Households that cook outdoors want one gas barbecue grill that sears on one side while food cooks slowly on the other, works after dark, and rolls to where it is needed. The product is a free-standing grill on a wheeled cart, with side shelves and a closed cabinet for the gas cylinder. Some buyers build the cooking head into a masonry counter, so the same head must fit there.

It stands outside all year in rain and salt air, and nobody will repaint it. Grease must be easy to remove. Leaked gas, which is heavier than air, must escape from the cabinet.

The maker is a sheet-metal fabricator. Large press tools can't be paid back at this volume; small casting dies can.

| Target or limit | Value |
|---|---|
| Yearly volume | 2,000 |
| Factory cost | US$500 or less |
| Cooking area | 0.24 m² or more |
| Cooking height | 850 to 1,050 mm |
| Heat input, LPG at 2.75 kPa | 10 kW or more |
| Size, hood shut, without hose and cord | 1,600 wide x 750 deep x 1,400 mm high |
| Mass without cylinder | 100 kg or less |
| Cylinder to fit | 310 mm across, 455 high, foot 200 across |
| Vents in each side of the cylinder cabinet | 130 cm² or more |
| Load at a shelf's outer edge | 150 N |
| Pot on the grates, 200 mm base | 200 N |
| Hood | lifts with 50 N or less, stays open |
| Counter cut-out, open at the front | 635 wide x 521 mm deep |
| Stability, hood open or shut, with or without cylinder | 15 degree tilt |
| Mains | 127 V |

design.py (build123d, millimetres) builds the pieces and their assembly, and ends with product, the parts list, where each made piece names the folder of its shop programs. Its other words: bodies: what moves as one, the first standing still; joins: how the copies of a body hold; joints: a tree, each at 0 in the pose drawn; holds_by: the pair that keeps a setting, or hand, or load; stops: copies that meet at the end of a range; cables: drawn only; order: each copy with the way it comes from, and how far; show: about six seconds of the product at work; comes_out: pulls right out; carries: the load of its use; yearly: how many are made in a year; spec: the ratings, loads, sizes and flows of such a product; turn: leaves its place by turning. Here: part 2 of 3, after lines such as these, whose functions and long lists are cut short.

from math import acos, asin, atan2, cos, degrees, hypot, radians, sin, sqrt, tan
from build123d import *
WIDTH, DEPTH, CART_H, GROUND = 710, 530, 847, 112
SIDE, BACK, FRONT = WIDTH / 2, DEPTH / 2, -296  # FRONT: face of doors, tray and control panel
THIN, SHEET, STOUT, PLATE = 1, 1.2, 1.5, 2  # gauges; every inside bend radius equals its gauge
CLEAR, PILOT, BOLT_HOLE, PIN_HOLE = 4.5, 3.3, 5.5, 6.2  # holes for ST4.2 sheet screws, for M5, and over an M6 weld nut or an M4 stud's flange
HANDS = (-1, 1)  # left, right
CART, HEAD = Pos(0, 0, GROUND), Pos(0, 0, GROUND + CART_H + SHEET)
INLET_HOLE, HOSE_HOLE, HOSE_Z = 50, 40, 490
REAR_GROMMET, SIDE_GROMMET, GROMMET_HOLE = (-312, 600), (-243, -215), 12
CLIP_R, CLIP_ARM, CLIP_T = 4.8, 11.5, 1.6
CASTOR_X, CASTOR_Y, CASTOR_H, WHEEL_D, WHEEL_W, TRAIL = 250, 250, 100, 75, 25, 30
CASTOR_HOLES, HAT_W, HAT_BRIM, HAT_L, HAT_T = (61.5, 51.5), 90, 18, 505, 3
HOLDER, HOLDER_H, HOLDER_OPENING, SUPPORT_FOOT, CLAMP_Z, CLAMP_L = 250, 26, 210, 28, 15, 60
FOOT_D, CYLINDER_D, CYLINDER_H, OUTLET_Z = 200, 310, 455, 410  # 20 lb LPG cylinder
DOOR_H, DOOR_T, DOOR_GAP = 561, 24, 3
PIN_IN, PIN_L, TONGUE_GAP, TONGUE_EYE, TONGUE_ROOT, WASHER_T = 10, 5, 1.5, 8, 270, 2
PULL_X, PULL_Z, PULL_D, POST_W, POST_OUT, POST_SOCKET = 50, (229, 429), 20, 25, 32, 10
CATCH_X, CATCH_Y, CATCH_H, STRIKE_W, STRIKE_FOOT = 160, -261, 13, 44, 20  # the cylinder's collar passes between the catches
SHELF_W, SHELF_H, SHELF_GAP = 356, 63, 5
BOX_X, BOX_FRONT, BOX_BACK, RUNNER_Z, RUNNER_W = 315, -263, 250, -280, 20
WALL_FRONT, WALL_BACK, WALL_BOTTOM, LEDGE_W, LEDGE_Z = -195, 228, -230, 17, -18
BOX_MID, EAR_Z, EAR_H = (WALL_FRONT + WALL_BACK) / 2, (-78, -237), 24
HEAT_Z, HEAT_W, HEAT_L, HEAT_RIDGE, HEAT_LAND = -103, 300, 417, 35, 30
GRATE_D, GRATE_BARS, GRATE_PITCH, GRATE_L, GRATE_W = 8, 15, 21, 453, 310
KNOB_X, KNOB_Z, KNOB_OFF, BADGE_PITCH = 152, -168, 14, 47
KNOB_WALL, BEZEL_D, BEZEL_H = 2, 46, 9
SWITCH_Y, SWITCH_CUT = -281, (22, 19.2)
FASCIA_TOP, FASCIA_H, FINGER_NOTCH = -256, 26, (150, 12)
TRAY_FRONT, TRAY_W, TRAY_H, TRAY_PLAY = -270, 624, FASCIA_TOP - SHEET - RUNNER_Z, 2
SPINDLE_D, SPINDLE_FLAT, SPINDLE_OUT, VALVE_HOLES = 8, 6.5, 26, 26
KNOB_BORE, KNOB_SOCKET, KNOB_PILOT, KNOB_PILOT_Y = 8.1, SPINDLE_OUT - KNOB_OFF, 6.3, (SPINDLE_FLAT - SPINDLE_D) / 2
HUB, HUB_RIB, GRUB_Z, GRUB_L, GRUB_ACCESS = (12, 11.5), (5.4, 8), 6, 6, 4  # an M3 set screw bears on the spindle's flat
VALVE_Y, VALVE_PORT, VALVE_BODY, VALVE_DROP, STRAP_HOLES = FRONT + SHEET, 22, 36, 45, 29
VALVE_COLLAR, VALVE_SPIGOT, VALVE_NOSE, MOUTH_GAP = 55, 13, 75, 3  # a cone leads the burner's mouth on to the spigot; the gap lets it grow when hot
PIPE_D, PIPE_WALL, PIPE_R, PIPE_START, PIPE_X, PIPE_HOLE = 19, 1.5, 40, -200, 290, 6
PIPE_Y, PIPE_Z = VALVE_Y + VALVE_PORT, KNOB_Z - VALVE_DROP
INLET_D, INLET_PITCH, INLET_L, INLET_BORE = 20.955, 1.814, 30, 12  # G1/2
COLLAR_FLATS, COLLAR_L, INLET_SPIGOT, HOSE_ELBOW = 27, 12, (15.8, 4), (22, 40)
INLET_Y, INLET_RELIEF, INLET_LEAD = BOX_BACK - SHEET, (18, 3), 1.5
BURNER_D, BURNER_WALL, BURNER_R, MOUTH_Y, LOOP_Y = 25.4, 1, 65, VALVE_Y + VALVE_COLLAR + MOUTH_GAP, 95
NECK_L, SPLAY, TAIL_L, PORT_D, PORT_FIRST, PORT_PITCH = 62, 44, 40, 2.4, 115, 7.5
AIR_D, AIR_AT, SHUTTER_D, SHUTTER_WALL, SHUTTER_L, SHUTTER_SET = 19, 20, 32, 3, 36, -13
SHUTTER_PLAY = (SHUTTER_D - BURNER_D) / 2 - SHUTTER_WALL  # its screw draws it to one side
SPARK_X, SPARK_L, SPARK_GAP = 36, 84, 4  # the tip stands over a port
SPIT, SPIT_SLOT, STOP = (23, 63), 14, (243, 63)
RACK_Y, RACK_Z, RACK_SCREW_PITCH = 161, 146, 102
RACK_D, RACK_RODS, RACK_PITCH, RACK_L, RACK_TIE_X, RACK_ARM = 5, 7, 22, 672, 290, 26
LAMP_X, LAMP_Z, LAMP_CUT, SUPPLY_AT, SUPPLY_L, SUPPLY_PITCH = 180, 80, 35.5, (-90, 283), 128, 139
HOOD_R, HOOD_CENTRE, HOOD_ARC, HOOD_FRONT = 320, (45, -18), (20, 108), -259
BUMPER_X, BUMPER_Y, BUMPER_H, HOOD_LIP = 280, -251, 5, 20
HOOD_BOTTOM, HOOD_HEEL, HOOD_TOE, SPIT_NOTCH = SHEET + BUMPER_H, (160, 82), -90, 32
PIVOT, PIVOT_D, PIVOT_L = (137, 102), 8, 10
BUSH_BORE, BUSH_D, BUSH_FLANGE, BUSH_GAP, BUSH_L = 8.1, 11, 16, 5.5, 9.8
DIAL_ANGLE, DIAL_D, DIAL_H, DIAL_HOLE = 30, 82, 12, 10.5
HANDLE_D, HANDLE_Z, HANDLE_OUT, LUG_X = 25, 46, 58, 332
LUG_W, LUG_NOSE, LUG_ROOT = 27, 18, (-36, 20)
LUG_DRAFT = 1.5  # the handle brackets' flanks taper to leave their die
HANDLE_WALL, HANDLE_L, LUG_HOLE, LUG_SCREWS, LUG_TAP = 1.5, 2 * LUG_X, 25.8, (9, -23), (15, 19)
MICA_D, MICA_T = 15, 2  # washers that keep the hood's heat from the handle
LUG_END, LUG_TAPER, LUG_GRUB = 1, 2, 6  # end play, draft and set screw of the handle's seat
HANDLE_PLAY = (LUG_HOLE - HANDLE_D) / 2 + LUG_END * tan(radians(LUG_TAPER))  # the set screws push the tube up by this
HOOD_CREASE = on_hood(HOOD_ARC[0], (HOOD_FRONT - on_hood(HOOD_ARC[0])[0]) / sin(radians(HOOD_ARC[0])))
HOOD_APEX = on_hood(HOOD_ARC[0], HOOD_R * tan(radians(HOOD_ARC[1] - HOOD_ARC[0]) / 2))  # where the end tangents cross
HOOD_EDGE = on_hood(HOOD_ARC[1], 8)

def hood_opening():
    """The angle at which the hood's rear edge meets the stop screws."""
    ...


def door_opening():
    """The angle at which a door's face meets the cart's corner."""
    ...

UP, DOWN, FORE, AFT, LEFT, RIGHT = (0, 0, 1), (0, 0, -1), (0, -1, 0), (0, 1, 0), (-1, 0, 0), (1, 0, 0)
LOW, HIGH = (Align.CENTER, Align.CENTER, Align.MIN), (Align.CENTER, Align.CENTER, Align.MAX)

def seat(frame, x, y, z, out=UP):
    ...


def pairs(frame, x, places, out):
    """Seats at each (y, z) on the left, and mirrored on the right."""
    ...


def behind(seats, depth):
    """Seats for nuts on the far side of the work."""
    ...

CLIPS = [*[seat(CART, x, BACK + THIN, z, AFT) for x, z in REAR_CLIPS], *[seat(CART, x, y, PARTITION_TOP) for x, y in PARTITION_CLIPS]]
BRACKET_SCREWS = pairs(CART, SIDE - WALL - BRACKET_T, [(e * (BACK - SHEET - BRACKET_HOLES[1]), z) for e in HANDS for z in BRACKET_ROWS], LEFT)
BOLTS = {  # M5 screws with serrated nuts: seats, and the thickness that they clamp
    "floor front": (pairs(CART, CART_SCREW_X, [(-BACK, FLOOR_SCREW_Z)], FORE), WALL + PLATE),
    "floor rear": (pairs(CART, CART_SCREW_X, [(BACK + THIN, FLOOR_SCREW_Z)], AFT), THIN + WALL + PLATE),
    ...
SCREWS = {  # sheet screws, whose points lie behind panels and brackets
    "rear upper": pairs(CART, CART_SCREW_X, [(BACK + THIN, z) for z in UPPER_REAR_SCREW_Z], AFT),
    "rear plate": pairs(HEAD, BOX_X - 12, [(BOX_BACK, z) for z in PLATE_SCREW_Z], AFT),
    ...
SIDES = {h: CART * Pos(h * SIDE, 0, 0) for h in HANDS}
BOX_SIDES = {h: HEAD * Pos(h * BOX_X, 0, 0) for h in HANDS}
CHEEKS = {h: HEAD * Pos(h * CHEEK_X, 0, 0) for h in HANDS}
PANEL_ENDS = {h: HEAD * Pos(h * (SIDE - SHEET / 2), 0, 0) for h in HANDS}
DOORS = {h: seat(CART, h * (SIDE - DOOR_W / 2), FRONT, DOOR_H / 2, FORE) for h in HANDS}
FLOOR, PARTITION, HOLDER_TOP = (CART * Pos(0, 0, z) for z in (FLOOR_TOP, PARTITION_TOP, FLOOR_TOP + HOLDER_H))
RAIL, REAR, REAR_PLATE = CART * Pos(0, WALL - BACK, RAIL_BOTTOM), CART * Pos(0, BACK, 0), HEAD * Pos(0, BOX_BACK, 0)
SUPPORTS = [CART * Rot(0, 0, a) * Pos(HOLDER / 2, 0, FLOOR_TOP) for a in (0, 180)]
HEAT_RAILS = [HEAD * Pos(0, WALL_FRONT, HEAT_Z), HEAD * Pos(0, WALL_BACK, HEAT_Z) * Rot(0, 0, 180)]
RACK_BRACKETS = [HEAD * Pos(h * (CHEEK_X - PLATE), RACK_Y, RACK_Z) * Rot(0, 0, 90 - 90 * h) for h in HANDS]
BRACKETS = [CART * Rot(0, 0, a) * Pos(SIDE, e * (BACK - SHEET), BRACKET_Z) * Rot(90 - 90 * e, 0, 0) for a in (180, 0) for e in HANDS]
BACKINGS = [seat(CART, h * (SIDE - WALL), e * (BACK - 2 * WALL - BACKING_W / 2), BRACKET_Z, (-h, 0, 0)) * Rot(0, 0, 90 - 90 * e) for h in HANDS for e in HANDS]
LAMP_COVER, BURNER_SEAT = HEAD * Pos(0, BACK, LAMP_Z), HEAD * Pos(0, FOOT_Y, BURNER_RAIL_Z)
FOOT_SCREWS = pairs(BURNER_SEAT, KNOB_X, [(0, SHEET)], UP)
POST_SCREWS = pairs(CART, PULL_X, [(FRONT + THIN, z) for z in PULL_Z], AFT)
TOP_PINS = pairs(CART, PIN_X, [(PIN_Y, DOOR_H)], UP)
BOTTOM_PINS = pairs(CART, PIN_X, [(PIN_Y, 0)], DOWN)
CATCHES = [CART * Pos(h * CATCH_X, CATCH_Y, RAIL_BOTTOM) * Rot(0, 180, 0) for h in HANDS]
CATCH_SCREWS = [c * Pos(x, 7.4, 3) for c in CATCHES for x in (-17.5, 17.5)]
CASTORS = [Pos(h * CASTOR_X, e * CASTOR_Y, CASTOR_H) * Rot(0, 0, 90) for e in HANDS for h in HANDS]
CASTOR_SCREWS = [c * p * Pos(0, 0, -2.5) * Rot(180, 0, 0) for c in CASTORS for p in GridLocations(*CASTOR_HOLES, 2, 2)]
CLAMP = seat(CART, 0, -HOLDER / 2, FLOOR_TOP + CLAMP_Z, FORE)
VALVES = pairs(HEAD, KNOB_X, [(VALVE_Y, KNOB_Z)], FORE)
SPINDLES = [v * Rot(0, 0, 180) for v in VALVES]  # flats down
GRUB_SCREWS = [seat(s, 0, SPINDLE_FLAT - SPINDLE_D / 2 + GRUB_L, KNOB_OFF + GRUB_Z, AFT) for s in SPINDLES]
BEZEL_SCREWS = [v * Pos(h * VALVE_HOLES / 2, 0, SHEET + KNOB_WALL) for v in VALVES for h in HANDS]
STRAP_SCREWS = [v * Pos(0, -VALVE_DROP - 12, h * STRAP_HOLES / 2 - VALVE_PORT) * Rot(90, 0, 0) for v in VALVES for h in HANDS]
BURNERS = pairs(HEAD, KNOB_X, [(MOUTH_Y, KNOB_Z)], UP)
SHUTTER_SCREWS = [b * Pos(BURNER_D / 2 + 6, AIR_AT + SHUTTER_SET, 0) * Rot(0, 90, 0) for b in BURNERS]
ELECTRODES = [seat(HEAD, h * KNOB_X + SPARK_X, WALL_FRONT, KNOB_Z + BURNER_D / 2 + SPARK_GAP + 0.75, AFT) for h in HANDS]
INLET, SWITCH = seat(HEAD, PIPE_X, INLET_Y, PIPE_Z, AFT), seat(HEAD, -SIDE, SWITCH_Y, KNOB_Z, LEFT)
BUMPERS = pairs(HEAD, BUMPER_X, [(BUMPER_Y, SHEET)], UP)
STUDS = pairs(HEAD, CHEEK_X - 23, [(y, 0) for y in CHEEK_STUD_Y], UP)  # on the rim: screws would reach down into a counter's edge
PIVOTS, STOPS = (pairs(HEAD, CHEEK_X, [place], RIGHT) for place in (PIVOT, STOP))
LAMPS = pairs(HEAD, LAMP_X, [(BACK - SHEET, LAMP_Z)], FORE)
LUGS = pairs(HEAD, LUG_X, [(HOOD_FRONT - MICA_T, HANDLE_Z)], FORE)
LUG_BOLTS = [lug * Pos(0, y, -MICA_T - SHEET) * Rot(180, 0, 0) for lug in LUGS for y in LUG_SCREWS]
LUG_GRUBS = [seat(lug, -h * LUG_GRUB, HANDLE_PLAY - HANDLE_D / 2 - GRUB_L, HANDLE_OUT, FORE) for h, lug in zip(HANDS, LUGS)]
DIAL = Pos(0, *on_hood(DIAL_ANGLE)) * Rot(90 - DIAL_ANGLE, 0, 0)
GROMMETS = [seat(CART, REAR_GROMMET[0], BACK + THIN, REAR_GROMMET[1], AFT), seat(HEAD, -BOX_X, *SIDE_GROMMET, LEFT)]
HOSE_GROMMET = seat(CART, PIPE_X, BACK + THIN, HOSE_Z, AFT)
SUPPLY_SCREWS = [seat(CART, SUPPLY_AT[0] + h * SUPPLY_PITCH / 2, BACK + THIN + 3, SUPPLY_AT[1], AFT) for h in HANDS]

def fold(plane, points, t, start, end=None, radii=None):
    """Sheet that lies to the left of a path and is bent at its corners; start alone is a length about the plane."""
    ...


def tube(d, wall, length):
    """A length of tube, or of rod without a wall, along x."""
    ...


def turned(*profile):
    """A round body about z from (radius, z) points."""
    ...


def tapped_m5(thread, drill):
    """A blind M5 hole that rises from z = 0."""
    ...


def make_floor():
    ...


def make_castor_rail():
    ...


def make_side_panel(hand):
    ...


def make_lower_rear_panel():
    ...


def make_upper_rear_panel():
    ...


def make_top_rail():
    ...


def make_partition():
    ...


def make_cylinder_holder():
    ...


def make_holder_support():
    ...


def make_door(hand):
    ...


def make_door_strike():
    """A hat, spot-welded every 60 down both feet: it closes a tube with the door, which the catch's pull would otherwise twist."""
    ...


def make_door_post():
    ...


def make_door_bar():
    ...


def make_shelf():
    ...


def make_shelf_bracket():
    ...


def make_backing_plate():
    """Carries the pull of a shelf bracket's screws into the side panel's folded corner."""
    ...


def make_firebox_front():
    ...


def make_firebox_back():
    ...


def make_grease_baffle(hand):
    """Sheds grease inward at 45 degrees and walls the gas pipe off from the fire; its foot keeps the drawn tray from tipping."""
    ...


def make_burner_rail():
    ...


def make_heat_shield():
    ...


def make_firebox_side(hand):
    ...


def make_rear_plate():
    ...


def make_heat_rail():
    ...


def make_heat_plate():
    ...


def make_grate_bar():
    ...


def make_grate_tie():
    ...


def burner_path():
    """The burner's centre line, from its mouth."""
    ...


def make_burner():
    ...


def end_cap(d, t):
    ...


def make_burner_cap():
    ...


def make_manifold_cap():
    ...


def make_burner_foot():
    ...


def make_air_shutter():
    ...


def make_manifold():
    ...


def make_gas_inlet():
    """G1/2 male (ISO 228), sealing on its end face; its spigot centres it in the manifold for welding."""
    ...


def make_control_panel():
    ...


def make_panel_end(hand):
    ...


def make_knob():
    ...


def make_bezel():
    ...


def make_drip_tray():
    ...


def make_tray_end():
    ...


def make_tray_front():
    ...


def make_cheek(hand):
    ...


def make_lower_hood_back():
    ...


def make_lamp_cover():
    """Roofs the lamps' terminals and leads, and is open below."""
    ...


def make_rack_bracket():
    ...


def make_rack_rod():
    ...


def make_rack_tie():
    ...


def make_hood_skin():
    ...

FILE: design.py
def make_hood_end():
    with BuildPart() as end:
        with BuildSketch(Plane.YZ):
            with BuildLine():
                FilletPolyline((HOOD_TOE, HOOD_BOTTOM), (HOOD_FRONT, HOOD_BOTTOM), HOOD_CREASE, HOOD_APEX, HOOD_EDGE, radius=[2 * SHEET, 2 * SHEET, HOOD_R])
                FilletPolyline(HOOD_EDGE, HOOD_HEEL, (HOOD_TOE, HOOD_BOTTOM), radius=5)
            make_face()
            with Locations((SPIT[0], SPIT[1] - 20)):
                SlotCenterToCenter(40, SPIT_NOTCH, rotation=90, mode=Mode.SUBTRACT)
            with Locations(PIVOT):
                Circle(BUSH_D / 2 + 0.15, mode=Mode.SUBTRACT)
        extrude(amount=STOUT / 2, both=True)
    return end.part


def make_pivot_bush():
    bore = BUSH_BORE / 2
    return turned((bore, 0), (BUSH_FLANGE / 2, 0), (BUSH_FLANGE / 2, BUSH_GAP), (BUSH_D / 2, BUSH_GAP),
                  (BUSH_D / 2, BUSH_L - 0.3), (BUSH_D / 2 - 0.3, BUSH_L), (bore, BUSH_L))


def handle_socket(hand, length=LUG_W):
    """The tapered seat of the handle's end, open toward the hood's middle."""
    place = Location((hand * LUG_END, 0, HANDLE_OUT), (0, -90 * hand, 0))
    with BuildPart() as socket:
        with Locations(place):
            Cone(LUG_HOLE / 2, LUG_HOLE / 2 + length * tan(radians(LUG_TAPER)), length, align=LOW)
    return socket.part


def handle_bracket_form():
    with BuildPart() as form:
        with BuildSketch(Plane.YZ):
            with BuildLine():
                nose = CenterArc((0, HANDLE_OUT), LUG_NOSE, 2, 160)
                Polyline(nose @ 1, (LUG_ROOT[0], 0), (LUG_ROOT[1], 0), nose @ 0)
            make_face()
        extrude(amount=LUG_W, both=True)
        with BuildSketch():
            Rectangle(LUG_W, 100)
        extrude(amount=HANDLE_OUT + LUG_NOSE + 1, taper=LUG_DRAFT, mode=Mode.INTERSECT)
        fillet([e for e in form.edges() if e.center().Z > 1 and abs(e.center().X) > 1], 2)
    return form.part


def make_handle_bracket(hand):
    with BuildPart() as bracket:
        add(handle_bracket_form())
        add(handle_socket(hand), mode=Mode.SUBTRACT)
        with Locations(*[(0, y) for y in LUG_SCREWS]):
            add(tapped_m5(*LUG_TAP), mode=Mode.SUBTRACT)
        with Locations(seat(Pos(), -hand * LUG_GRUB, 0, HANDLE_OUT, FORE)):
            Cylinder(1.5, HANDLE_D, align=LOW, mode=Mode.SUBTRACT)  # tapped M3
    return bracket.part


def make_hood_handle():
    return tube(HANDLE_D, HANDLE_WALL, HANDLE_L)


# Bought parts

def make_screw(d, length, head, high, point=0):
    """Pan or button head; point: the length of a tapping screw's tip."""
    tip = [(0.1 * d, -length), (d / 2, point - length)] if point else [(0.38 * d, -length), (d / 2, 0.12 * d - length)]
    with BuildPart() as screw:
        add(turned((0, -length), *tip, (d / 2, 0), (head / 2, 0), (head / 2, 0.35 * high), (0.42 * head, 0.72 * high), (0.27 * head, high), (0, high)))
        with BuildSketch(Plane.XY.offset(high)):
            RegularPolygon(0.35 * d, 6)
        extrude(amount=-high / 2, mode=Mode.SUBTRACT)
    return screw.part


def make_set_screw():
    with BuildPart() as screw:
        add(turned((0, -GRUB_L), (1.15, -GRUB_L), (1.5, 0.35 - GRUB_L), (1.5, 0), (0, 0)))
        with BuildSketch():
            RegularPolygon(0.75, 6, major_radius=False)
        extrude(amount=-2, mode=Mode.SUBTRACT)
    return screw.part


def make_nut(d, flats, high):
    with BuildPart() as nut:
        with BuildSketch():
            RegularPolygon(flats / 2, 6, major_radius=False)
            Circle(d / 2, mode=Mode.SUBTRACT)
        extrude(amount=high)
    return nut.part


def make_flange_nut(d, flats, high, flange):
    with BuildPart() as nut:
        add(make_nut(d, flats, high))
        add(turned((d / 2, 0), (flange / 2, 0), (flange / 2, 0.2 * d), (d / 2, 0.4 * d)))
    return nut.part


def make_weld_nut():
    with BuildPart() as nut:
        Box(10, 10, 5, align=LOW)
        Hole(3)
    return nut.part


def make_clamp_screw():
    return turned((0, -CLAMP_L), (3, -CLAMP_L), (3, 0), (12, 0), (12, 4.5), (11.5, 5), (0, 5))

def make_clinch_nut(d, shank, body, high):
    return turned((d / 2, -0.9), (shank / 2, -0.9), (shank / 2, 0), (body / 2, 0), (body / 2, high), (d / 2, high))


def make_shoulder_screw(d, thread, shoulder, high):
    with BuildPart() as screw:
        add(turned((0, -thread), (d / 2, -thread), (d / 2, 0), (PIVOT_D / 2, 0), (PIVOT_D / 2, shoulder), (6.5, shoulder),
                   (6.5, shoulder + high - 0.5), (6, shoulder + high), (0, shoulder + high)))
        with BuildSketch(Plane.XY.offset(shoulder + high)):
            RegularPolygon(2, 6, major_radius=False)
        extrude(amount=-0.6 * high, mode=Mode.SUBTRACT)
    return screw.part


AXLE = (-TRAIL, 0, WHEEL_D / 2 - CASTOR_H)


def make_castor_plate():
    with BuildPart() as plate:
        with BuildSketch():
            RectangleRounded(77, 67, 6)
            with GridLocations(*CASTOR_HOLES, 2, 2):
                Circle(3.3, mode=Mode.SUBTRACT)
        extrude(amount=-2.5)
        add(turned((0, -2.5), (18, -2.5), (23, -6.9), (5, -6.9), (5, -14.2), (7.5, -14.2), (5, -16.5), (0, -16.5)))  # race and king pin
    return plate.part


def make_castor_fork():
    with BuildPart() as fork:
        add(fold(Plane.YZ, [(16.5, -80), (16.5, -11.5), (-16.5, -11.5), (-16.5, -80)], 2.5, -55, 25))
        with BuildSketch(Plane.XZ):
            with BuildLine():
                eye = CenterArc(AXLE[::2], 10, 180, 135)
                Polyline(eye @ 1, (25, -20), (25, -11), (-25, -11), (-25, -20), eye @ 0)
            make_face()
        extrude(amount=20, both=True, mode=Mode.INTERSECT)
        add(turned((0, -11.5), (25, -11.5), (23, -7), (0, -7)))
        Cylinder(5.1, 40, mode=Mode.SUBTRACT)
        with Locations(Location(AXLE, (90, 0, 0))):
            Cylinder(4, 40)
    return fork.part


def make_castor_wheel():
    with BuildPart() as wheel:
        with Locations(Location(AXLE, (90, 0, 0))):
            Cylinder(WHEEL_D / 2, WHEEL_W)
            fillet(wheel.edges().filter_by(GeomType.CIRCLE), 4)
            with Locations((0, 0, -WHEEL_W / 2), (0, 0, WHEEL_W / 2)):
                Cylinder(WHEEL_D / 3, 10, mode=Mode.SUBTRACT)
            Cylinder(9, 27.6)
            Hole(4.1)
    return wheel.part


def make_castor_pedal():
    # A rocker on the axle of each front castor: one tread locks the wheel and the other frees it
    with BuildPart() as pedal:
        with BuildSketch(Plane.XZ.offset(-16.7)):
            with Locations(AXLE[::2]):
                Polygon((-25, 10), (-25, 7), (-6, -7), (6, -7), (25, 7), (25, 10), align=None)
                Circle(4.1, mode=Mode.SUBTRACT)
        extrude(amount=-2)
        with Locations(Vector(AXLE) + (0, 23, 9)), GridLocations(36, 0, 2, 1):
            Box(14, 10, 2)
    return pedal.part


def make_magnetic_catch():
    with BuildPart() as catch:
        with Locations((0, 7.4)):
            Box(46, 13.2, 3, align=LOW)
            Box(24, 13.2, CATCH_H, align=LOW)
            with GridLocations(35, 0, 2, 1):
                Hole(1.75)
        with Locations((0, 0.5, CATCH_H / 2)):
            Box(20, 1, 9)  # poles
    return catch.part

def make_valve_body():
    with BuildPart() as body:
        with BuildSketch():
            SlotOverall(VALVE_HOLES + 10, 12)
        extrude(amount=-10)
        add(turned((0, 0), (13, 0), (13, -VALVE_BODY), (6, -VALVE_BODY), (6, 3 - VALVE_COLLAR), (14, 3 - VALVE_COLLAR), (14, -VALVE_COLLAR),
                   (11.4, -VALVE_COLLAR), (11.4, -VALVE_COLLAR - VALVE_SPIGOT), (5, -VALVE_NOSE), (0, -VALVE_NOSE)))
        with Locations((0, 18, -20)):
            Box(14, 14, 28)  # piezo igniter
        with Locations((0, 0, -VALVE_PORT)):
            Cylinder(7, VALVE_DROP, rotation=(90, 0, 0), align=LOW)
            with Locations((0, 8 - VALVE_DROP)):
                Box(20, 14, STRAP_HOLES + 9)  # saddle
            with Locations((0, -VALVE_DROP)):
                Cylinder(PIPE_D / 2, 30, rotation=(0, 90, 0), mode=Mode.SUBTRACT)
                add(make_valve_gasket(1.2, 15, 0), mode=Mode.SUBTRACT)
                Box(20, 2, 40, mode=Mode.SUBTRACT)
                with Locations(*[(0, 0, h * STRAP_HOLES / 2) for h in HANDS]):
                    Cylinder(2, 30, rotation=(90, 0, 0), mode=Mode.SUBTRACT)
            Cylinder(2.5, VALVE_DROP, rotation=(90, 0, 0), align=LOW, mode=Mode.SUBTRACT)
        add(turned((0, 0), (4.1, 0), (4.1, -4), (6.05, -4), (6.05, -30), (2.5, -30), (2.5, 6 - VALVE_NOSE), (3, 6 - VALVE_NOSE),
                   (3, -VALVE_NOSE), (0, -VALVE_NOSE)), mode=Mode.SUBTRACT)
        with GridLocations(VALVE_HOLES, 0, 2, 1):
            Cylinder(2, 9, align=HIGH, mode=Mode.SUBTRACT)
    return body.part


def make_valve_plug():
    with BuildPart() as plug:
        add(turned((4.05, -4), (6, -4), (6, -30), (2.5, -30), (2.5, -18), (0, -18), (0, -11), (4.05, -11)))
        with Locations((0, 0, -VALVE_PORT)):  # the port, a quarter turn from the inlet when shut
            Cylinder(2.5, 8, rotation=(0, -90, 0), align=LOW, mode=Mode.SUBTRACT)
    return plug.part


def make_valve_spindle():
    with BuildPart() as spindle:
        with Locations((0, 0, SPINDLE_OUT)):
            Cylinder(SPINDLE_D / 2, SPINDLE_OUT + 8, align=HIGH)
        with Locations((0, SPINDLE_FLAT, SPINDLE_OUT)):
            Box(SPINDLE_D, SPINDLE_D, 20, align=HIGH, mode=Mode.SUBTRACT)
    return spindle.part


def make_valve_gasket(thick=1.5, d=13, bore=PIPE_HOLE):
    with BuildPart() as gasket:
        with BuildSketch(Plane.XZ):
            Circle(d / 2)
            if bore:
                Circle(bore / 2, mode=Mode.SUBTRACT)
        extrude(amount=-PIPE_D)
        add(tube(PIPE_D + 2 * thick, thick, 20), mode=Mode.INTERSECT)
    return gasket.part


def make_valve_strap():
    with BuildPart() as strap:
        with Locations((0, -6.5)):
            Box(20, 11, STRAP_HOLES + 9)
        Cylinder(PIPE_D / 2, 30, rotation=(0, 90, 0), mode=Mode.SUBTRACT)
        with Locations(*[(0, 0, h * STRAP_HOLES / 2) for h in HANDS]):
            Cylinder(CLEAR / 2, 30, rotation=(90, 0, 0), mode=Mode.SUBTRACT)
    return strap.part


def make_gas_jet():
    with BuildPart() as jet:
        add(make_nut(4, 7, 2.5))
        add(turned((1.5, -4.5), (3, -4.5), (3, 2.5), (2.1, 3.5), (0.64, 3.5), (0.64, 1.6), (1.5, 0.7)))
    return jet.part


def make_electrode():
    with BuildPart() as electrode:
        add(make_nut(4, 12, 4))
        add(turned((0, -34), (1.2, -34), (1.2, -25), (2.5, -25), (2.5, -10), (4, -10), (4, 0), (2.5, 0), (2.5, SPARK_L - 24),
                   (0.75, SPARK_L - 24), (0.75, SPARK_L), (0, SPARK_L)))
    return electrode.part


def make_hose_end():
    """An elbow, which leads the hose down the rear panel inside the open hood's drip line."""
    out, down = HOSE_ELBOW
    with BuildPart() as end:
        add(make_nut(INLET_D, 26, 12))
        add(turned((0, 12), (12.5, 12), (12.5, 14), (9, 14), (9, out + 9), (0, out + 9)))
        with Locations(seat(Pos(), 0, 0, out, AFT)):
            Cylinder(8.5, down, align=LOW)
            Cylinder(4, down, align=LOW, mode=Mode.SUBTRACT)
        Cylinder(4, out + 5, align=LOW, mode=Mode.SUBTRACT)
    return end.part


def make_cylinder():
    r = CYLINDER_D / 2
    with BuildPart() as cylinder:
        with Locations((0, 0, 30)):
            Cylinder(r, 340, align=LOW)
        fillet(cylinder.edges().filter_by(GeomType.CIRCLE), 50)
        add(turned((FOOT_D / 2 - 3, 0), (FOOT_D / 2, 0), (FOOT_D / 2, CYLINDER_H), (FOOT_D / 2 - 3, CYLINDER_H)))  # foot and collar
        with Locations((r / 2, 0, 370)):
            Box(r, 140, 100, align=LOW, mode=Mode.SUBTRACT)
        add(turned((0, 360), (14, 360), (14, 430), (5, 430), (5, 438), (28, 438), (28, 448), (0, 448)))  # valve and hand wheel
        with Locations((0, 0, OUTLET_Z)):
            Cylinder(16.65, 40, rotation=(0, 90, 0), align=LOW)
    return cylinder.part


def make_regulator():
    with BuildPart() as regulator:
        add(turned((16.65, -15), (24, -15), (24, 20), (8, 20), (8, 112), (0, 112), (0, 0), (16.65, 0)))  # hand nut and stem
        with Locations((0, 0, 62)):
            Cylinder(32, 26, rotation=(0, 90, 0))
    return regulator.part


def make_thermometer():
    with BuildPart() as case:
        add(turned((0, -65), (2, -65), (2, -12), (5, -12), (5, 0), (DIAL_D / 2, 0), (DIAL_D / 2, 2), (33, DIAL_H), (30, DIAL_H),
                   (30, DIAL_H - 3), (29, DIAL_H - 3), (29, DIAL_H - 6), (0, DIAL_H - 6)))
        with BuildSketch(Plane.XY.offset(DIAL_H - 6)):  # scale
            with PolarLocations(24, 13, -45, 270, endpoint=True):
                Rectangle(6, 1)
        extrude(amount=-0.4, mode=Mode.SUBTRACT)
        with BuildSketch(Plane.XY.offset(DIAL_H - 6)):  # hand
            Polygon((2, -1), (-1, 2), (-15, -15), align=None)
            Circle(3)
        extrude(amount=1.2)
    return case.part


def make_switch_housing():
    with BuildPart() as housing:
        Box(24, 21, 2, align=LOW)
        Box(SWITCH_CUT[0] - 0.2, SWITCH_CUT[1] - 0.2, 12, align=HIGH)
        with Locations((0, 0, -SHEET - 0.1)):
            Box(6, SWITCH_CUT[1] + 1, 1.5, align=HIGH)  # snap catches
        with Locations((0, 0, -12)), GridLocations(0, 7, 1, 2):
            Box(4.8, 0.8, 7, align=HIGH)
        with Locations((0, 0, -4)):
            Box(19.2, 16.5, 8, align=LOW, mode=Mode.SUBTRACT)
        Cylinder(1, 21, rotation=(0, 90, 0))
    return housing.part


def make_switch_rocker():
    with BuildPart() as rocker:
        with BuildSketch(Plane.YZ):
            Polygon((-7, -2), (7, -2), (7, 2.2), (0, 2.6), (-6.5, 5), align=None)
            Circle(1.05, mode=Mode.SUBTRACT)
        extrude(amount=9.5, both=True)
    return rocker.part


def make_lamp_housing():
    r = LAMP_CUT / 2 - 0.1
    with BuildPart() as housing:
        add(turned((0, -24), (r, -24), (r, -8), (r + 0.6, -SHEET - 0.1), (r, -SHEET - 0.1), (r, 0), (23, 0), (23, 1),
                   (r - 1, 1), (r - 1, -3), (r - 0.5, -3), (r - 0.5, -5), (r - 1, -5), (r - 1, -12), (0, -12)))
        with Locations((0, 0, -12)), GridLocations(4, 0, 2, 1):  # G4 socket
            Cylinder(0.35, 8, align=HIGH, mode=Mode.SUBTRACT)
        with Locations((0, 0, -24)), GridLocations(12, 0, 2, 1):
            Box(0.8, 6.3, 8, align=HIGH)
    return housing.part


def make_lamp_bulb():
    with BuildPart() as bulb:
        add(turned((0, -12), (3.5, -12), (3.5, -7), (4.5, -5), (4.5, 4), (0, 8)))
        with Locations((0, 0, -12)), GridLocations(4, 0, 2, 1):
            Cylinder(0.35, 7.5, align=HIGH)
    return bulb.part


def make_lamp_lens():
    r = LAMP_CUT / 2 - 1.1
    return turned((r - 2, -6), (r, -6), (r, -5), (r + 0.4, -3), (r, -3), (r, 1), (21, 1), (21, 5), (13, 12), (0, 12), (0, 9), (11, 9), (r - 2, 5))


def make_power_supply():
    with BuildPart() as supply:
        Box(SUPPLY_L, 40, 30, align=LOW)
        fillet(supply.edges().filter_by(Axis.Z), 2)
        Box(SUPPLY_PITCH + 9, 24, 3, align=LOW)
        with GridLocations(SUPPLY_PITCH, 0, 2, 1):
            Hole(CLEAR / 2)
    return supply.part


def make_plug():
    """NEMA 1-15P."""
    with BuildPart() as plug:
        Box(24, 26, 16, align=LOW)
        fillet(plug.edges().filter_by(Axis.Y), 4)
        with Locations((0, 21.75, 8)), GridLocations(12.7, 0, 2, 1):
            Box(1.5, 17.5, 6.35)
        with Locations((0, -23, 8)):
            Cylinder(6, 20, rotation=(90, 0, 0))
    return plug.part


def make_grommet(hole, bore, flange):
    r, edge = hole / 2, flange / 2
    return turned((bore / 2, 2), (edge - 0.8, 2), (edge, 1), (edge - 0.5, 0), (r, 0), (r, -SHEET), (edge - 0.5, -SHEET), (edge, -SHEET - 1),
                  (edge - 0.8, -SHEET - 2), (bore / 2, -SHEET - 2))


def make_bush_ring():
    """Slit, so that it springs over the ceramic bush's end into its groove."""
    with BuildPart() as ring:
        add(turned((5.6, -SHEET), (7.2, -SHEET), (7.2, -SHEET - 0.8), (5.6, -SHEET - 0.8)))
        Box(10, 3, 10, align=(Align.MIN, Align.CENTER, Align.CENTER), mode=Mode.SUBTRACT)
    return ring.part


def make_cable_clip():
    with BuildPart() as clip:
        Box(CLIP_ARM + 6, 12, CLIP_T, align=(Align.MIN, Align.CENTER, Align.MIN))
        with Locations(Location((0, 0, CLIP_R), (90, 0, 0))):
            Cylinder(CLIP_R, 12)
            Hole(2.5)
        with Locations((CLIP_ARM, 0)):
            Hole(2.65)
    return clip.part


def make_bumper():
    return turned((0, BUMPER_H), (5, BUMPER_H), (6, 0), (3, 0), (3, -SHEET), (3.8, -SHEET), (2, -6), (0, -6))


# Assembly

def copies(piece, places):
    return [place * piece for place in places]


ALONG_Y, UPRIGHT = Rot(0, 0, 90), Rot(0, 90, 0)
SHEET_SCREWS = [s for group in SCREWS.values() for s in group]
NUTS = {group: behind(*bolt) for group, bolt in BOLTS.items()}
LONG_SCREWS, CART_NUTS = BRACKET_SCREWS + LUG_BOLTS, [s for seats in NUTS.values() for s in seats]
CART_SCREWS = [s for group, (seats, _) in BOLTS.items() if "brackets" not in group for s in seats]
WELD_NUTS = behind(PIVOTS + STOPS, PLATE) + [CLAMP] + behind(TOP_PINS + BOTTOM_PINS, THIN) + behind(FOOT_SCREWS, 2 * SHEET)
LOCK_NUTS = behind(PIVOTS + STOPS, PLATE + 5)
GRATES = [HEAD * Pos(h * (GRATE_W / 2 + 1), BOX_MID, LEDGE_Z + GRATE_D / 2) for h in HANDS]
RACK = HEAD * Pos(0, RACK_Y, RACK_Z + RACK_D / 2)
SADDLES = [v * Pos(0, -VALVE_DROP, -VALVE_PORT) for v in VALVES]
REGULATOR, SUPPLY = FLOOR * Pos(40, 0, OUTLET_Z) * UPRIGHT, seat(CART, SUPPLY_AT[0], BACK + THIN, SUPPLY_AT[1], AFT)
HOSE_END, PLUG = INLET * Pos(0, 0, INLET_L - 12), Pos(SUPPLY_AT[0] + SUPPLY_L, BACK + 150, 0)

if __name__ == "__main__":
    castor_plate, castor_wheel, tail = make_castor_plate(), make_castor_wheel(), burner_path()
    assembly = Compound(children=[
        FLOOR * make_floor(),  # Floor-1
        *copies(make_castor_rail(), [Pos(h * CASTOR_X, 0, CASTOR_H) for h in HANDS]),  # Castor rail
        *copies(make_clinch_nut(6, 8.7, 11, 4), behind(CASTOR_SCREWS, 2.5 + HAT_T)),  # Clinch nut M6
        *copies(castor_plate, CASTORS[2:]),  # Castor plate
        *copies(make_castor_fork(), CASTORS[2:]),  # Castor fork
        *copies(castor_wheel, CASTORS[2:]),  # Castor wheel
        *copies(castor_plate, CASTORS[:2]),  # Brake castor plate
        *copies(make_castor_fork(), CASTORS[:2]),  # Brake castor fork
        *copies(castor_wheel, CASTORS[:2]),  # Brake castor wheel
        *copies(make_castor_pedal(), CASTORS[:2]),  # Brake castor pedal
        *copies(make_screw(6, 10, 10.5, 3.3), CASTOR_SCREWS),  # Castor screw
        HOLDER_TOP * make_cylinder_holder(),  # Cylinder holder-1
        *copies(make_holder_support(), SUPPORTS),  # Holder support
        CLAMP * Pos(0, 0, CLAMP_L - (HOLDER - FOOT_D) / 2) * make_clamp_screw(),  # Clamp screw-1
        SIDES[-1] * make_side_panel(-1),  # Left side panel-1
        SIDES[1] * make_side_panel(1),  # Right side panel-1
        REAR * make_lower_rear_panel(),  # Lower rear panel-1
        REAR * make_upper_rear_panel(),  # Upper rear panel-1
        RAIL * make_top_rail(),  # Top rail-1
        PARTITION * make_partition(),  # Partition-1
        *copies(make_magnetic_catch(), CATCHES),  # Magnetic catch
        *copies(make_screw(2.9, 9.5, 5.5, 2.4, 2.3), CATCH_SCREWS),  # Catch screw
        DOORS[-1] * make_door(-1),  # Left door-1
        DOORS[1] * make_door(1),  # Right door-1
        *copies(make_door_strike(), pairs(CART, CATCH_X, [(CATCH_Y, DOOR_H / 2)], UP)),  # Door strike
        *copies(make_door_post(), [CART * Pos(h * PULL_X, FRONT - POST_OUT, z) * Rot(0, a, 0) for h in HANDS for z, a in zip(PULL_Z, (0, 180))]),  # Door post
        *copies(make_door_bar(), [CART * Pos(h * PULL_X, FRONT - POST_OUT, sum(PULL_Z) / 2) * UPRIGHT for h in HANDS]),  # Door bar
        *copies(turned((4.2, 0), (8, 0), (8, WASHER_T), (4.2, WASHER_T)), BOTTOM_PINS),  # Door washer
        *copies(make_shoulder_screw(6, 9, PIN_L, 3.1), TOP_PINS + BOTTOM_PINS),  # Door pivot
        *copies(make_shelf_bracket(), BRACKETS),  # Shelf bracket
        *copies(make_backing_plate(), BACKINGS),  # Backing plate
        *copies(make_shelf(), [HEAD * Rot(0, 0, a) * Pos(SIDE + SHELF_GAP, 0, 0) for a in (180, 0)]),  # Shelf
        HEAD * make_firebox_front(),  # Firebox front-1
        HEAD * make_firebox_back(),  # Firebox back-1
        HEAD * make_grease_baffle(-1),  # Left grease baffle-1
        HEAD * make_grease_baffle(1),  # Right grease baffle-1
        BURNER_SEAT * make_burner_rail(),  # Burner rail-1
        HEAD * make_heat_shield(),  # Heat shield-1
        BOX_SIDES[-1] * make_firebox_side(-1),  # Left firebox side-1
        BOX_SIDES[1] * make_firebox_side(1),  # Right firebox side-1
        REAR_PLATE * make_rear_plate(),  # Rear plate-1
        *copies(make_heat_rail(), HEAT_RAILS),  # Heat rail

        *copies(make_heat_plate(), pairs(HEAD, KNOB_X, [(BOX_MID, HEAT_Z)], UP)),  # Heat plate
        *copies(make_grate_tie(), [g * Pos(0, h * (GRATE_L / 2 - 7), 0) for g in GRATES for h in HANDS]),  # Grate tie
        *copies(make_grate_bar(), [g * p * Pos(0, 0, GRATE_D) * ALONG_Y for g in GRATES for p in GridLocations(GRATE_PITCH, 0, GRATE_BARS, 1)]),  # Grate bar
        *copies(make_burner(), BURNERS),  # Burner
        *copies(make_burner_cap(), [b * Plane(tail @ 1, z_dir=tail % 1).location for b in BURNERS]),  # Burner cap
        *copies(make_burner_foot(), [s * Pos(0, 0, -SHEET) for s in FOOT_SCREWS]),  # Burner foot
        *copies(make_screw(6, 10, 10.5, 3.3), FOOT_SCREWS),  # Foot screw
        *copies(make_air_shutter(), [b * Pos(SHUTTER_PLAY, AIR_AT, 0) * ALONG_Y for b in BURNERS]),  # Air shutter
        *copies(make_screw(3, 6, 5.6, 2.4), SHUTTER_SCREWS),  # Shutter screw
        *copies(make_electrode(), ELECTRODES),  # Spark electrode
        *copies(make_nut(8, 13, 4), behind(ELECTRODES, SHEET)),  # Electrode nut
        HEAD * Pos(0, PIPE_Y, PIPE_Z) * make_manifold(),  # Manifold-1
        seat(HEAD, PIPE_START, PIPE_Y, PIPE_Z, LEFT) * make_manifold_cap(),  # Manifold cap-1
        INLET * make_gas_inlet(),  # Gas inlet-1
        INLET * Pos(0, 0, SHEET) * make_nut(INLET_D, 27, 8),  # Inlet nut-1
        *copies(make_valve_body(), VALVES),  # Valve body
        *copies(make_valve_plug(), VALVES),  # Valve plug
        *copies(make_valve_spindle(), SPINDLES),  # Valve spindle
        *copies(make_valve_gasket(), SADDLES),  # Valve gasket
        *copies(make_valve_strap(), SADDLES),  # Valve strap
        *copies(make_screw(4, 20, 8, 3.1), STRAP_SCREWS),  # Strap screw

        *copies(make_gas_jet(), behind(VALVES, VALVE_NOSE)),  # Gas jet
        HEAD * make_control_panel(),  # Control panel-1
        PANEL_ENDS[-1] * make_panel_end(-1),  # Left panel end-1
        PANEL_ENDS[1] * make_panel_end(1),  # Right panel end-1
        *copies(make_bezel(), [v * Pos(0, 0, SHEET + BEZEL_H) * Rot(180, 0, 0) for v in VALVES]),  # Bezel
        *copies(make_screw(4, 10, 8, 3.1), BEZEL_SCREWS),  # Bezel screw
        *copies(make_knob(), [s * Pos(0, (KNOB_BORE - SPINDLE_D) / 2, KNOB_OFF) for s in SPINDLES]),  # Knob
        *copies(make_set_screw(), GRUB_SCREWS + LUG_GRUBS),  # Set screw
        SWITCH * make_switch_housing(),  # Light switch-1
        SWITCH * make_switch_rocker(),  # Switch rocker-1
        *copies(make_bumper(), BUMPERS),  # Bumper
        HEAD * Pos(0, (INLET_Y + TRAY_FRONT) / 2, RUNNER_Z) * make_drip_tray(),  # Drip tray-1
        *copies(make_tray_end(), [HEAD * Pos(0, y, RUNNER_Z) for y in (TRAY_FRONT + THIN / 2, INLET_Y - THIN / 2)]),  # Tray end
        HEAD * Pos(0, FRONT, FASCIA_TOP) * make_tray_front(),  # Tray front-1
        CHEEKS[-1] * make_cheek(-1),  # Left cheek-1
        CHEEKS[1] * make_cheek(1),  # Right cheek-1
        HEAD * make_lower_hood_back(),  # Lower hood back-1
        *copies(make_rack_bracket(), RACK_BRACKETS),  # Rack bracket
        *copies(make_rack_rod(), [RACK * p for p in GridLocations(0, RACK_PITCH, 1, RACK_RODS)]),  # Rack rod
        *copies(make_rack_tie(), [RACK * Pos(x, 0, -RACK_D) * ALONG_Y for x in (-RACK_TIE_X, 0, RACK_TIE_X)]),  # Rack tie
        *copies(make_lamp_housing(), LAMPS),  # Lamp housing
        *copies(make_lamp_bulb(), LAMPS),  # Lamp bulb
        *copies(make_lamp_lens(), LAMPS),  # Lamp lens
        LAMP_COVER * make_lamp_cover(),  # Lamp cover-1
        HEAD * make_hood_skin(),  # Hood skin-1
        *copies(make_hood_end(), [HEAD * Pos(h * (SIDE - STOUT / 2), 0, 0) for h in HANDS]),  # Hood end
        *copies(make_pivot_bush(), PIVOTS),  # Pivot bush
        *copies(make_shoulder_screw(6, 11, PIVOT_L, 5.5), PIVOTS + STOPS),  # Hood screw
        *copies(make_weld_nut(), WELD_NUTS),  # Weld nut
        *copies(make_nut(6, 10, 3), LOCK_NUTS),  # Lock nut
        LUGS[0] * make_handle_bracket(-1),  # Left handle bracket-1
        LUGS[1] * make_handle_bracket(1),  # Right handle bracket-1
        *copies(turned((2.65, 0), (MICA_D / 2, 0), (MICA_D / 2, MICA_T), (2.65, MICA_T)), behind(LUG_BOLTS, SHEET)),  # Mica washer
        HEAD * Pos(0, HOOD_FRONT - MICA_T - HANDLE_OUT, HANDLE_Z + HANDLE_PLAY) * make_hood_handle(),  # Hood handle-1
        HEAD * DIAL * make_thermometer(),  # Thermometer-1
        HEAD * DIAL * Pos(0, 0, DIAL_H - 3) * end_cap(60, 2),  # Thermometer glass-1
        *copies(make_nut(10, 16, 5), behind([HEAD * DIAL], SHEET + 0.1)),  # Thermometer nut
        SUPPLY * make_power_supply(),  # Power supply-1
        PLUG * make_plug(),  # Mains plug-1
        *copies(make_screw(4, 10, 8, 3.1), SUPPLY_SCREWS),  # Supply screw
        *copies(make_flange_nut(4, 7, 4.6, 10), behind(SUPPLY_SCREWS, 3 + THIN) + [s * Pos(0, 0, PLATE) for s in STUDS]),  # Flange nut M4
        *copies(turned((0, 0), (2.75, 0), (2.75, 1), (2, 1), (2, 10), (0, 10)), STUDS),  # Rim stud
        *copies(make_cable_clip(), CLIPS),  # Cable clip
        *copies(make_grommet(GROMMET_HOLE, 8, 16), GROMMETS[:1]),  # Grommet
        GROMMETS[1] * turned((4, 2), (8, 2), (8, 0), (5.9, 0), (5.9, -SHEET), (5.6, -SHEET), (5.6, -SHEET - 0.8), (5.9, -SHEET - 0.8), (5.9, -SHEET - 2), (4, -SHEET - 2)),  # Ceramic bush-1
        GROMMETS[1] * make_bush_ring(),  # Bush ring-1
        HOSE_GROMMET * make_grommet(HOSE_HOLE, 32, 48),  # Hose grommet-1
        HOSE_END * make_hose_end(),  # Hose end-1
        FLOOR * make_cylinder(),  # Gas cylinder-1
        REGULATOR * make_regulator(),  # Regulator-1
        *copies(make_screw(4.2, 9.5, 8, 3.5, 3.4), SHEET_SCREWS),  # Sheet screw
        *copies(make_screw(5, 10, 9.5, 2.75), CART_SCREWS),  # Cart screw
        *copies(make_flange_nut(5, 8, 5, 11.8), CART_NUTS),  # Cart nut
        *copies(make_screw(5, 10, 9.5, 2.75), POST_SCREWS),  # Handle screw
        *copies(make_screw(5, 16, 9.5, 2.75), LONG_SCREWS),  # Bracket screw
    ])


STAINLESS = "stainless steel 304"


def names(piece, last, first=1):
    return [f"{piece}-{k}" for k in range(first, last + 1)]


def made(*pieces, material=STAINLESS, finish="stainless steel", **more):
    return {p: {"folder": p.lower().replace(" ", "_"), "material": material, "finish": finish, **more} for p in pieces}


def bought(what, material="stainless steel", finish="stainless steel", **more):
    return {"bought": what, "material": material, "finish": finish, **more}


def thread(male, d, pitch, start, end):
    return {"male": male, "d": d, "pitch": pitch, "from": start, "to": end}


def point(place, x=0, y=0, z=0):
    return [round(v, 2) for v in (place * Pos(x, y, z)).position]


def way(place, x=0, y=0, z=1):
    return [round(v, 4) for v in (place * Pos(x, y, z)).position - place.position]


def put(copy, side=UP, travel=60):
    return {"put": [copy] if isinstance(copy, str) else copy, "from": list(side), "travel": travel}


def steer(copy, *moves):
    """A step whose way in has corners; the moves lead from its place outward."""
    return {"put": [copy] if isinstance(copy, str) else copy, "path": list(moves)}


def drive(piece, seats, chosen=None, travel=25):
    """Steps that put copies in along their own axes, those that point the same way together."""
    steps = {}
    for k, s in enumerate(seats, 1):
        if chosen is None or any(s is c for c in chosen):
            steps.setdefault(tuple(way(s)), []).append(f"{piece}-{k}")
    return [put(group, side, travel) for side, group in steps.items()]


def screws(*groups):
    return drive("Sheet screw", SHEET_SCREWS, [s for g in groups for s in SCREWS[g]])


def bolts(*groups, nuts_through=None):
    """nuts_through: "floor" for nuts that come up into its pan, "doorway" for those inside the cabinet."""
    chosen = [s for g in groups for s in NUTS[g]]
    nuts = drive("Cart nut", CART_NUTS, chosen, 10)
    if nuts_through == "floor":
        nuts = [steer(step["put"], [10 * v for v in step["from"]], [0, 0, -60]) for step in nuts]
    if nuts_through == "doorway":
        nuts = [steer(f"Cart nut-{k}", [35 * v for v in way(s)], [0, 0, -60], [-s.position.X / 4, 0, 0], [0, -DEPTH - 60, 0])
                for k, s in enumerate(CART_NUTS, 1) if any(s is c for c in chosen)]
    seats = [s for g in groups for s in BOLTS[g][0]]
    return [*drive("Cart screw", CART_SCREWS, seats), *drive("Bracket screw", LONG_SCREWS, seats), *nuts]


def group(name, steps, side=UP, travel=60, **move):
    """A sub-assembly that is built aside and then put in."""
    return [{"group": name, "steps": steps}, {"put": ["@" + name], **move} if move else put("@" + name, side, travel)]


def side_panel(k, hand, side):
    return group(f"{hand} side", [put(f"{hand} side panel-1"), put(names("Shelf bracket", 2 * k, 2 * k - 1), side),
                                  put(names("Backing plate", 2 * k, 2 * k - 1), [-v for v in side]), *bolts(f"{hand} brackets")], side)


def hinge(name, on, moves, at, axis, **more):
    return {"name": name, "type": "hinge", "on": on, "moves": moves, "at": at, "axis": axis, **more}


def cable(d, finish, *through):
    return {"d": d, "finish": finish, "through": [["frame", at, list(heading)] for at, heading in through]}


BOTH = [(1, "Left", LEFT), (2, "Right", RIGHT)]
CASTOR_NAMES = [(kind, k) for kind in ("Brake castor", "Castor") for k in (1, 2)]
CASTOR = "swivel castor 75 x 25 rubber, stainless, plate 77 x 67 for M6, 60 kg"
BRAKE_CASTOR = "swivel castor with side brake 75 x 25 rubber, stainless, plate 77 x 67 for M6, 60 kg"
VALVE = "grill gas valve with piezo igniter, push to turn, saddle for 19 mm manifold, spindle 8, 8 kW"
LAMP = "snap-in grill lamp 12 V 10 W, G4 halogen, glass lens, 400 C"
ROCKER = "splash-proof rocker switch 21 x 24, cut-out 19.2 x 22, 6 A"
THERMOMETER = "bimetal grill thermometer 82 mm, 50 to 400 C, stem M10x1"
WELD_NUT_SHEETS = ["Left cheek", "Right cheek"] * 2 + ["Cylinder holder"] + ["Left door", "Right door"] * 2 + ["Burner rail"] * 2
SHUTTER_SLIDE = [SHUTTER_L / 2 - AIR_AT - MOUTH_GAP,  # from the valve's collar to the burner's first bend
                 int(NECK_L + sqrt(4 * SHUTTER_PLAY * (BURNER_R - BURNER_D / 2)) - AIR_AT - SHUTTER_L / 2)]
HOOD_OPEN, DOOR_OPEN = hood_opening(), door_opening()

# The 12 V leads run up the outside of the rear panels to the lamps; the switch's pair is clipped to the partition, below the fire
PLUS, MINUS = "red mica, glass-braided", "black silicone, glass-braided"  # only red leads pass the hot ceramic bush
BY_SWITCH = (20 - BOX_X, SWITCH_Y)
FROM_SUPPLY = [[(point(SUPPLY, -SUPPLY_L / 2, 3 * h, 16), LEFT), (point(CLIPS[0], h, 0, CLIP_R), UP)] for h in HANDS]
TO_SWITCH = [[(point(GROMMETS[0], 0, 1.5 * h), (-0.5, -1, 0)), (point(HEAD, -BOX_X - 20, BOX_BACK - 10, -265 - 2 * h), (0, -1, -0.3)),
              *[(point(c, h, 0, CLIP_R), FORE) for c in CLIPS[3:]], (point(HEAD, -BOX_X - 22, SIDE_GROMMET[0] + 20, -235 + 2 * h), (0, -1, 1)),
              (point(GROMMETS[1], 0, -1.5 * h), RIGHT), (point(HEAD, *BY_SWITCH, KNOB_Z - 12 + 6 * h), (0, -1, 2)), (point(SWITCH, 0, -3.5 * h, -18), LEFT)] for h in HANDS]
TO_LAMP = [[*[(point(c, h, 0, CLIP_R), UP) for c in CLIPS[1:3]], (point(HEAD, 6 * h - LAMP_X - 12, BACK + 28, 40), UP),
            (point(LAMPS[0], 6 * h, 0, -31), UP)] for h in HANDS]

product = {
    "name": "Two-burner stainless gas grill on a cart",
    "yearly": 2000,
    "pieces": {
        **made("Floor", "Castor rail", "Cylinder holder", "Holder support", "Left side panel", "Right side panel", "Lower rear panel",
               "Upper rear panel", "Top rail", "Partition", "Left door", "Right door", "Door bar", "Shelf", "Firebox front",
               "Left firebox side", "Right firebox side", "Rear plate", "Heat rail", "Heat plate", "Grate tie", "Grate bar", "Burner",
               "Burner cap", "Burner foot", "Air shutter", "Manifold", "Manifold cap", "Control panel", "Left panel end", "Right panel end",
               "Drip tray", "Tray front", "Left cheek", "Right cheek", "Lower hood back", "Rack bracket", "Rack rod", "Rack tie",
               "Hood skin", "Hood end", "Hood handle", "Shelf bracket", "Heat shield", "Firebox back", "Left grease baffle", "Right grease baffle",
               "Burner rail", "Tray end", "Lamp cover", "Backing plate"),
        **made("Gas inlet", threads=[thread(True, INLET_D, INLET_PITCH, [0, 0, INLET_RELIEF[1]], [0, 0, INLET_L])]),
        **made("Door strike", material="stainless steel 430"),
        **made("Door post", material="aluminium 6063-T6", finish="aluminium"),
        **made("Left handle bracket", "Right handle bracket", material="aluminium A356", finish="aluminium"),
        **made("Bezel", material="zinc", finish="chrome"),
        **made("Pivot bush", material="brass C360", finish="brass"),
        "Sheet screw": bought("TAPPING 4.2x9.5"), "Catch screw": bought("TAPPING 2.9x9.5"), "Cart screw": bought("ISO7380 M5x10"),
        "Castor screw": bought("ISO7380 M6x10"), "Handle screw": bought("ISO7380 M5x10"),
        "Bracket screw": bought("ISO7380 M5x16"), "Foot screw": bought("ISO7380 M6x10"),
        "Shutter screw": bought("ISO7045 M3x6"), "Bezel screw": bought("ISO7045 M4x10"), "Strap screw": bought("ISO7045 M4x20"),
        "Supply screw": bought("ISO7045 M4x10"), "Set screw": bought("ISO4026 M3x6"),
        "Clinch nut M6": bought("CLINCH M6", "stainless steel 420, hardened"), "Lock nut": bought("ISO4035 M6"),
        "Electrode nut": bought("ISO4035 M8x1"), "Thermometer nut": bought("ISO4035 M10x1"),
        "Mica washer": bought("insulating washer 5.3 x 15 x 2, mica, 500 C", "mica", "grey", grams=0.7),
        "Door washer": bought("thrust washer 8.4 x 16 x 2", "brass", "brass", grams=2.5),
        "Cart nut": bought("serrated flange nut M5, DIN 6923, stainless", grams=2, threads=[thread(False, 5, 0.8, [0, 0, 0], [0, 0, 5])]),
        "Flange nut M4": bought("serrated flange nut M4, stainless", grams=1.5, threads=[thread(False, 4, 0.7, [0, 0, 0], [0, 0, 4.6])]),
        "Rim stud": bought("weld stud M4 x 10 with flange 5.5 x 1, stainless", STAINLESS, grams=1.1, threads=[thread(True, 4, 0.7, [0, 0, 1], [0, 0, 10])]),

        "Clamp screw": bought("knurled thumb screw M6 x 60, head 24 x 5", grams=30, threads=[thread(True, 6, 1, [0, 0, 0], [0, 0, -CLAMP_L])]),
        "Door pivot": bought("low-head shoulder screw 8 x 5, M6, stainless, with locking patch", grams=6, threads=[thread(True, 6, 1, [0, 0, 0], [0, 0, -9])]),
        "Hood screw": bought("shoulder screw 8 x 10, M6, ISO 7379, stainless", grams=11, threads=[thread(True, 6, 1, [0, 0, 0], [0, 0, -11])]),
        "Weld nut": bought("square weld nut M6, DIN 928, stainless", STAINLESS, grams=3, threads=[thread(False, 6, 1, [0, 0, 0], [0, 0, 5])]),
        "Inlet nut": bought("back nut G1/2, stainless", grams=18, threads=[thread(False, INLET_D, INLET_PITCH, [0, 0, 0], [0, 0, 8])]),
        "Castor plate": bought(CASTOR, grams=150), "Castor fork": bought(CASTOR, grams=200), "Castor wheel": bought(CASTOR, "rubber", "grey", grams=92),
        "Brake castor plate": bought(BRAKE_CASTOR, grams=150), "Brake castor fork": bought(BRAKE_CASTOR, grams=200),
        "Brake castor wheel": bought(BRAKE_CASTOR, "rubber", "grey", grams=92), "Brake castor pedal": bought(BRAKE_CASTOR, grams=14),
        "Magnetic catch": bought("magnetic catch 46 x 14, 4 kg", "ferrite magnet in abs", "black plastic", grams=14),
        "Valve body": bought(VALVE, "aluminium", "aluminium", grams=140, threads=[
            thread(False, 6, 0.75, [0, 0, -VALVE_NOSE], [0, 0, 6 - VALVE_NOSE]),
            *[thread(False, 4, 0.7, [h * VALVE_HOLES / 2, 0, 0], [h * VALVE_HOLES / 2, 0, -9]) for h in HANDS],
            *[thread(False, 4, 0.7, *[[0, y - VALVE_DROP, h * STRAP_HOLES / 2 - VALVE_PORT] for y in (1, 15)]) for h in HANDS]]),
        "Valve plug": bought(VALVE, "brass", "brass", grams=16), "Valve spindle": bought(VALVE, "brass", "brass", grams=15),
        "Valve strap": bought("valve clamp strap for 19 mm manifold", "aluminium", "aluminium", grams=14),
        "Valve gasket": bought(VALVE, "rubber FKM", "black rubber", grams=0.3),
        "Knob": bought("phenolic knob 66 x 44 for D spindle 8, brass insert for M3 set screw", "phenolic plastic", "black plastic", grams=38,
                       threads=[thread(False, 3, 0.5, [0, 2.6, GRUB_Z], [0, HUB_RIB[1], GRUB_Z])]),
        "Gas jet": bought("gas jet M6x0.75, 1.28 mm", "brass", "brass", grams=1.6, threads=[thread(True, 6, 0.75, [0, 0, -4.5], [0, 0, 0])]),
        "Spark electrode": bought("spark electrode M8x1, ceramic 5 x 85, straight tip", "alumina ceramic", "white glazed ceramic", grams=11,
                                  threads=[thread(True, 8, 1, [0, 0, 0], [0, 0, -10])]),
        "Hose end": bought("LPG hose elbow, swivel nut G1/2 with sealing washer", "brass", "brass", grams=110,
                           threads=[thread(False, INLET_D, INLET_PITCH, [0, 0, 0], [0, 0, 12])]),
        "Regulator": bought("LPG regulator 2.75 kPa, 1.5 kg/h, with hand nut and hose", "zinc", "zinc steel", grams=350,
                            threads=[thread(False, 33.3, 5.08, [0, 0, -15], [0, 0, 0])]),
        "Gas cylinder": bought("LPG cylinder 20 lb with Type 1 valve", "steel", "white paint", grams=17000,
                               threads=[thread(True, 33.3, 5.08, [20, 0, OUTLET_Z], [40, 0, OUTLET_Z])]),
        "Thermometer": bought(THERMOMETER, grams=90, threads=[thread(True, 10, 1, [0, 0, 0], [0, 0, -12])]),
        "Thermometer glass": bought(THERMOMETER, "toughened glass", "clear glass", grams=14),  # rain falls on it while the hood is hot
        "Lamp housing": bought(LAMP, grams=30), "Lamp bulb": bought(LAMP, "glass", "clear glass", grams=2),
        "Lamp lens": bought(LAMP, "glass", "clear glass", grams=18),
        "Light switch": bought(ROCKER, "PA6", "black plastic", grams=6), "Switch rocker": bought(ROCKER, "PA6", "black plastic", grams=1),
        # Cord and plug are moulded on by the supply's maker, and it hangs outside: no mains joint is made here, and none lies by the cylinder
        "Power supply": bought("potted power supply 100 to 240 V AC to 12 V, 35 W, IP67, class II double insulated, fused, with moulded-on cord",
                               "plastic, potted", "black plastic", grams=270),
        "Mains plug": bought("NEMA mains plug 1-15P, 1.8 m cord SJTW 18/2, 10 A", "pvc", "black pvc", grams=27),
        "Cable clip": bought("stainless cable clamp with silicone lining, bundle 5, 12 wide, for M5", grams=5),
        "Grommet": bought("rubber grommet for a 12 mm hole, 12 x 8, 1 to 1.2 mm panel", "silicone", "black rubber", grams=1, flexible=True),
        "Ceramic bush": bought("ceramic bush for a 12 mm hole, bore 8, flange 16, with snap-ring groove", "alumina ceramic", "white glazed ceramic", grams=1.8),
        "Bush ring": bought("open snap ring 11.2 x 14.4 x 0.8, stainless spring steel", grams=0.4, flexible=True),
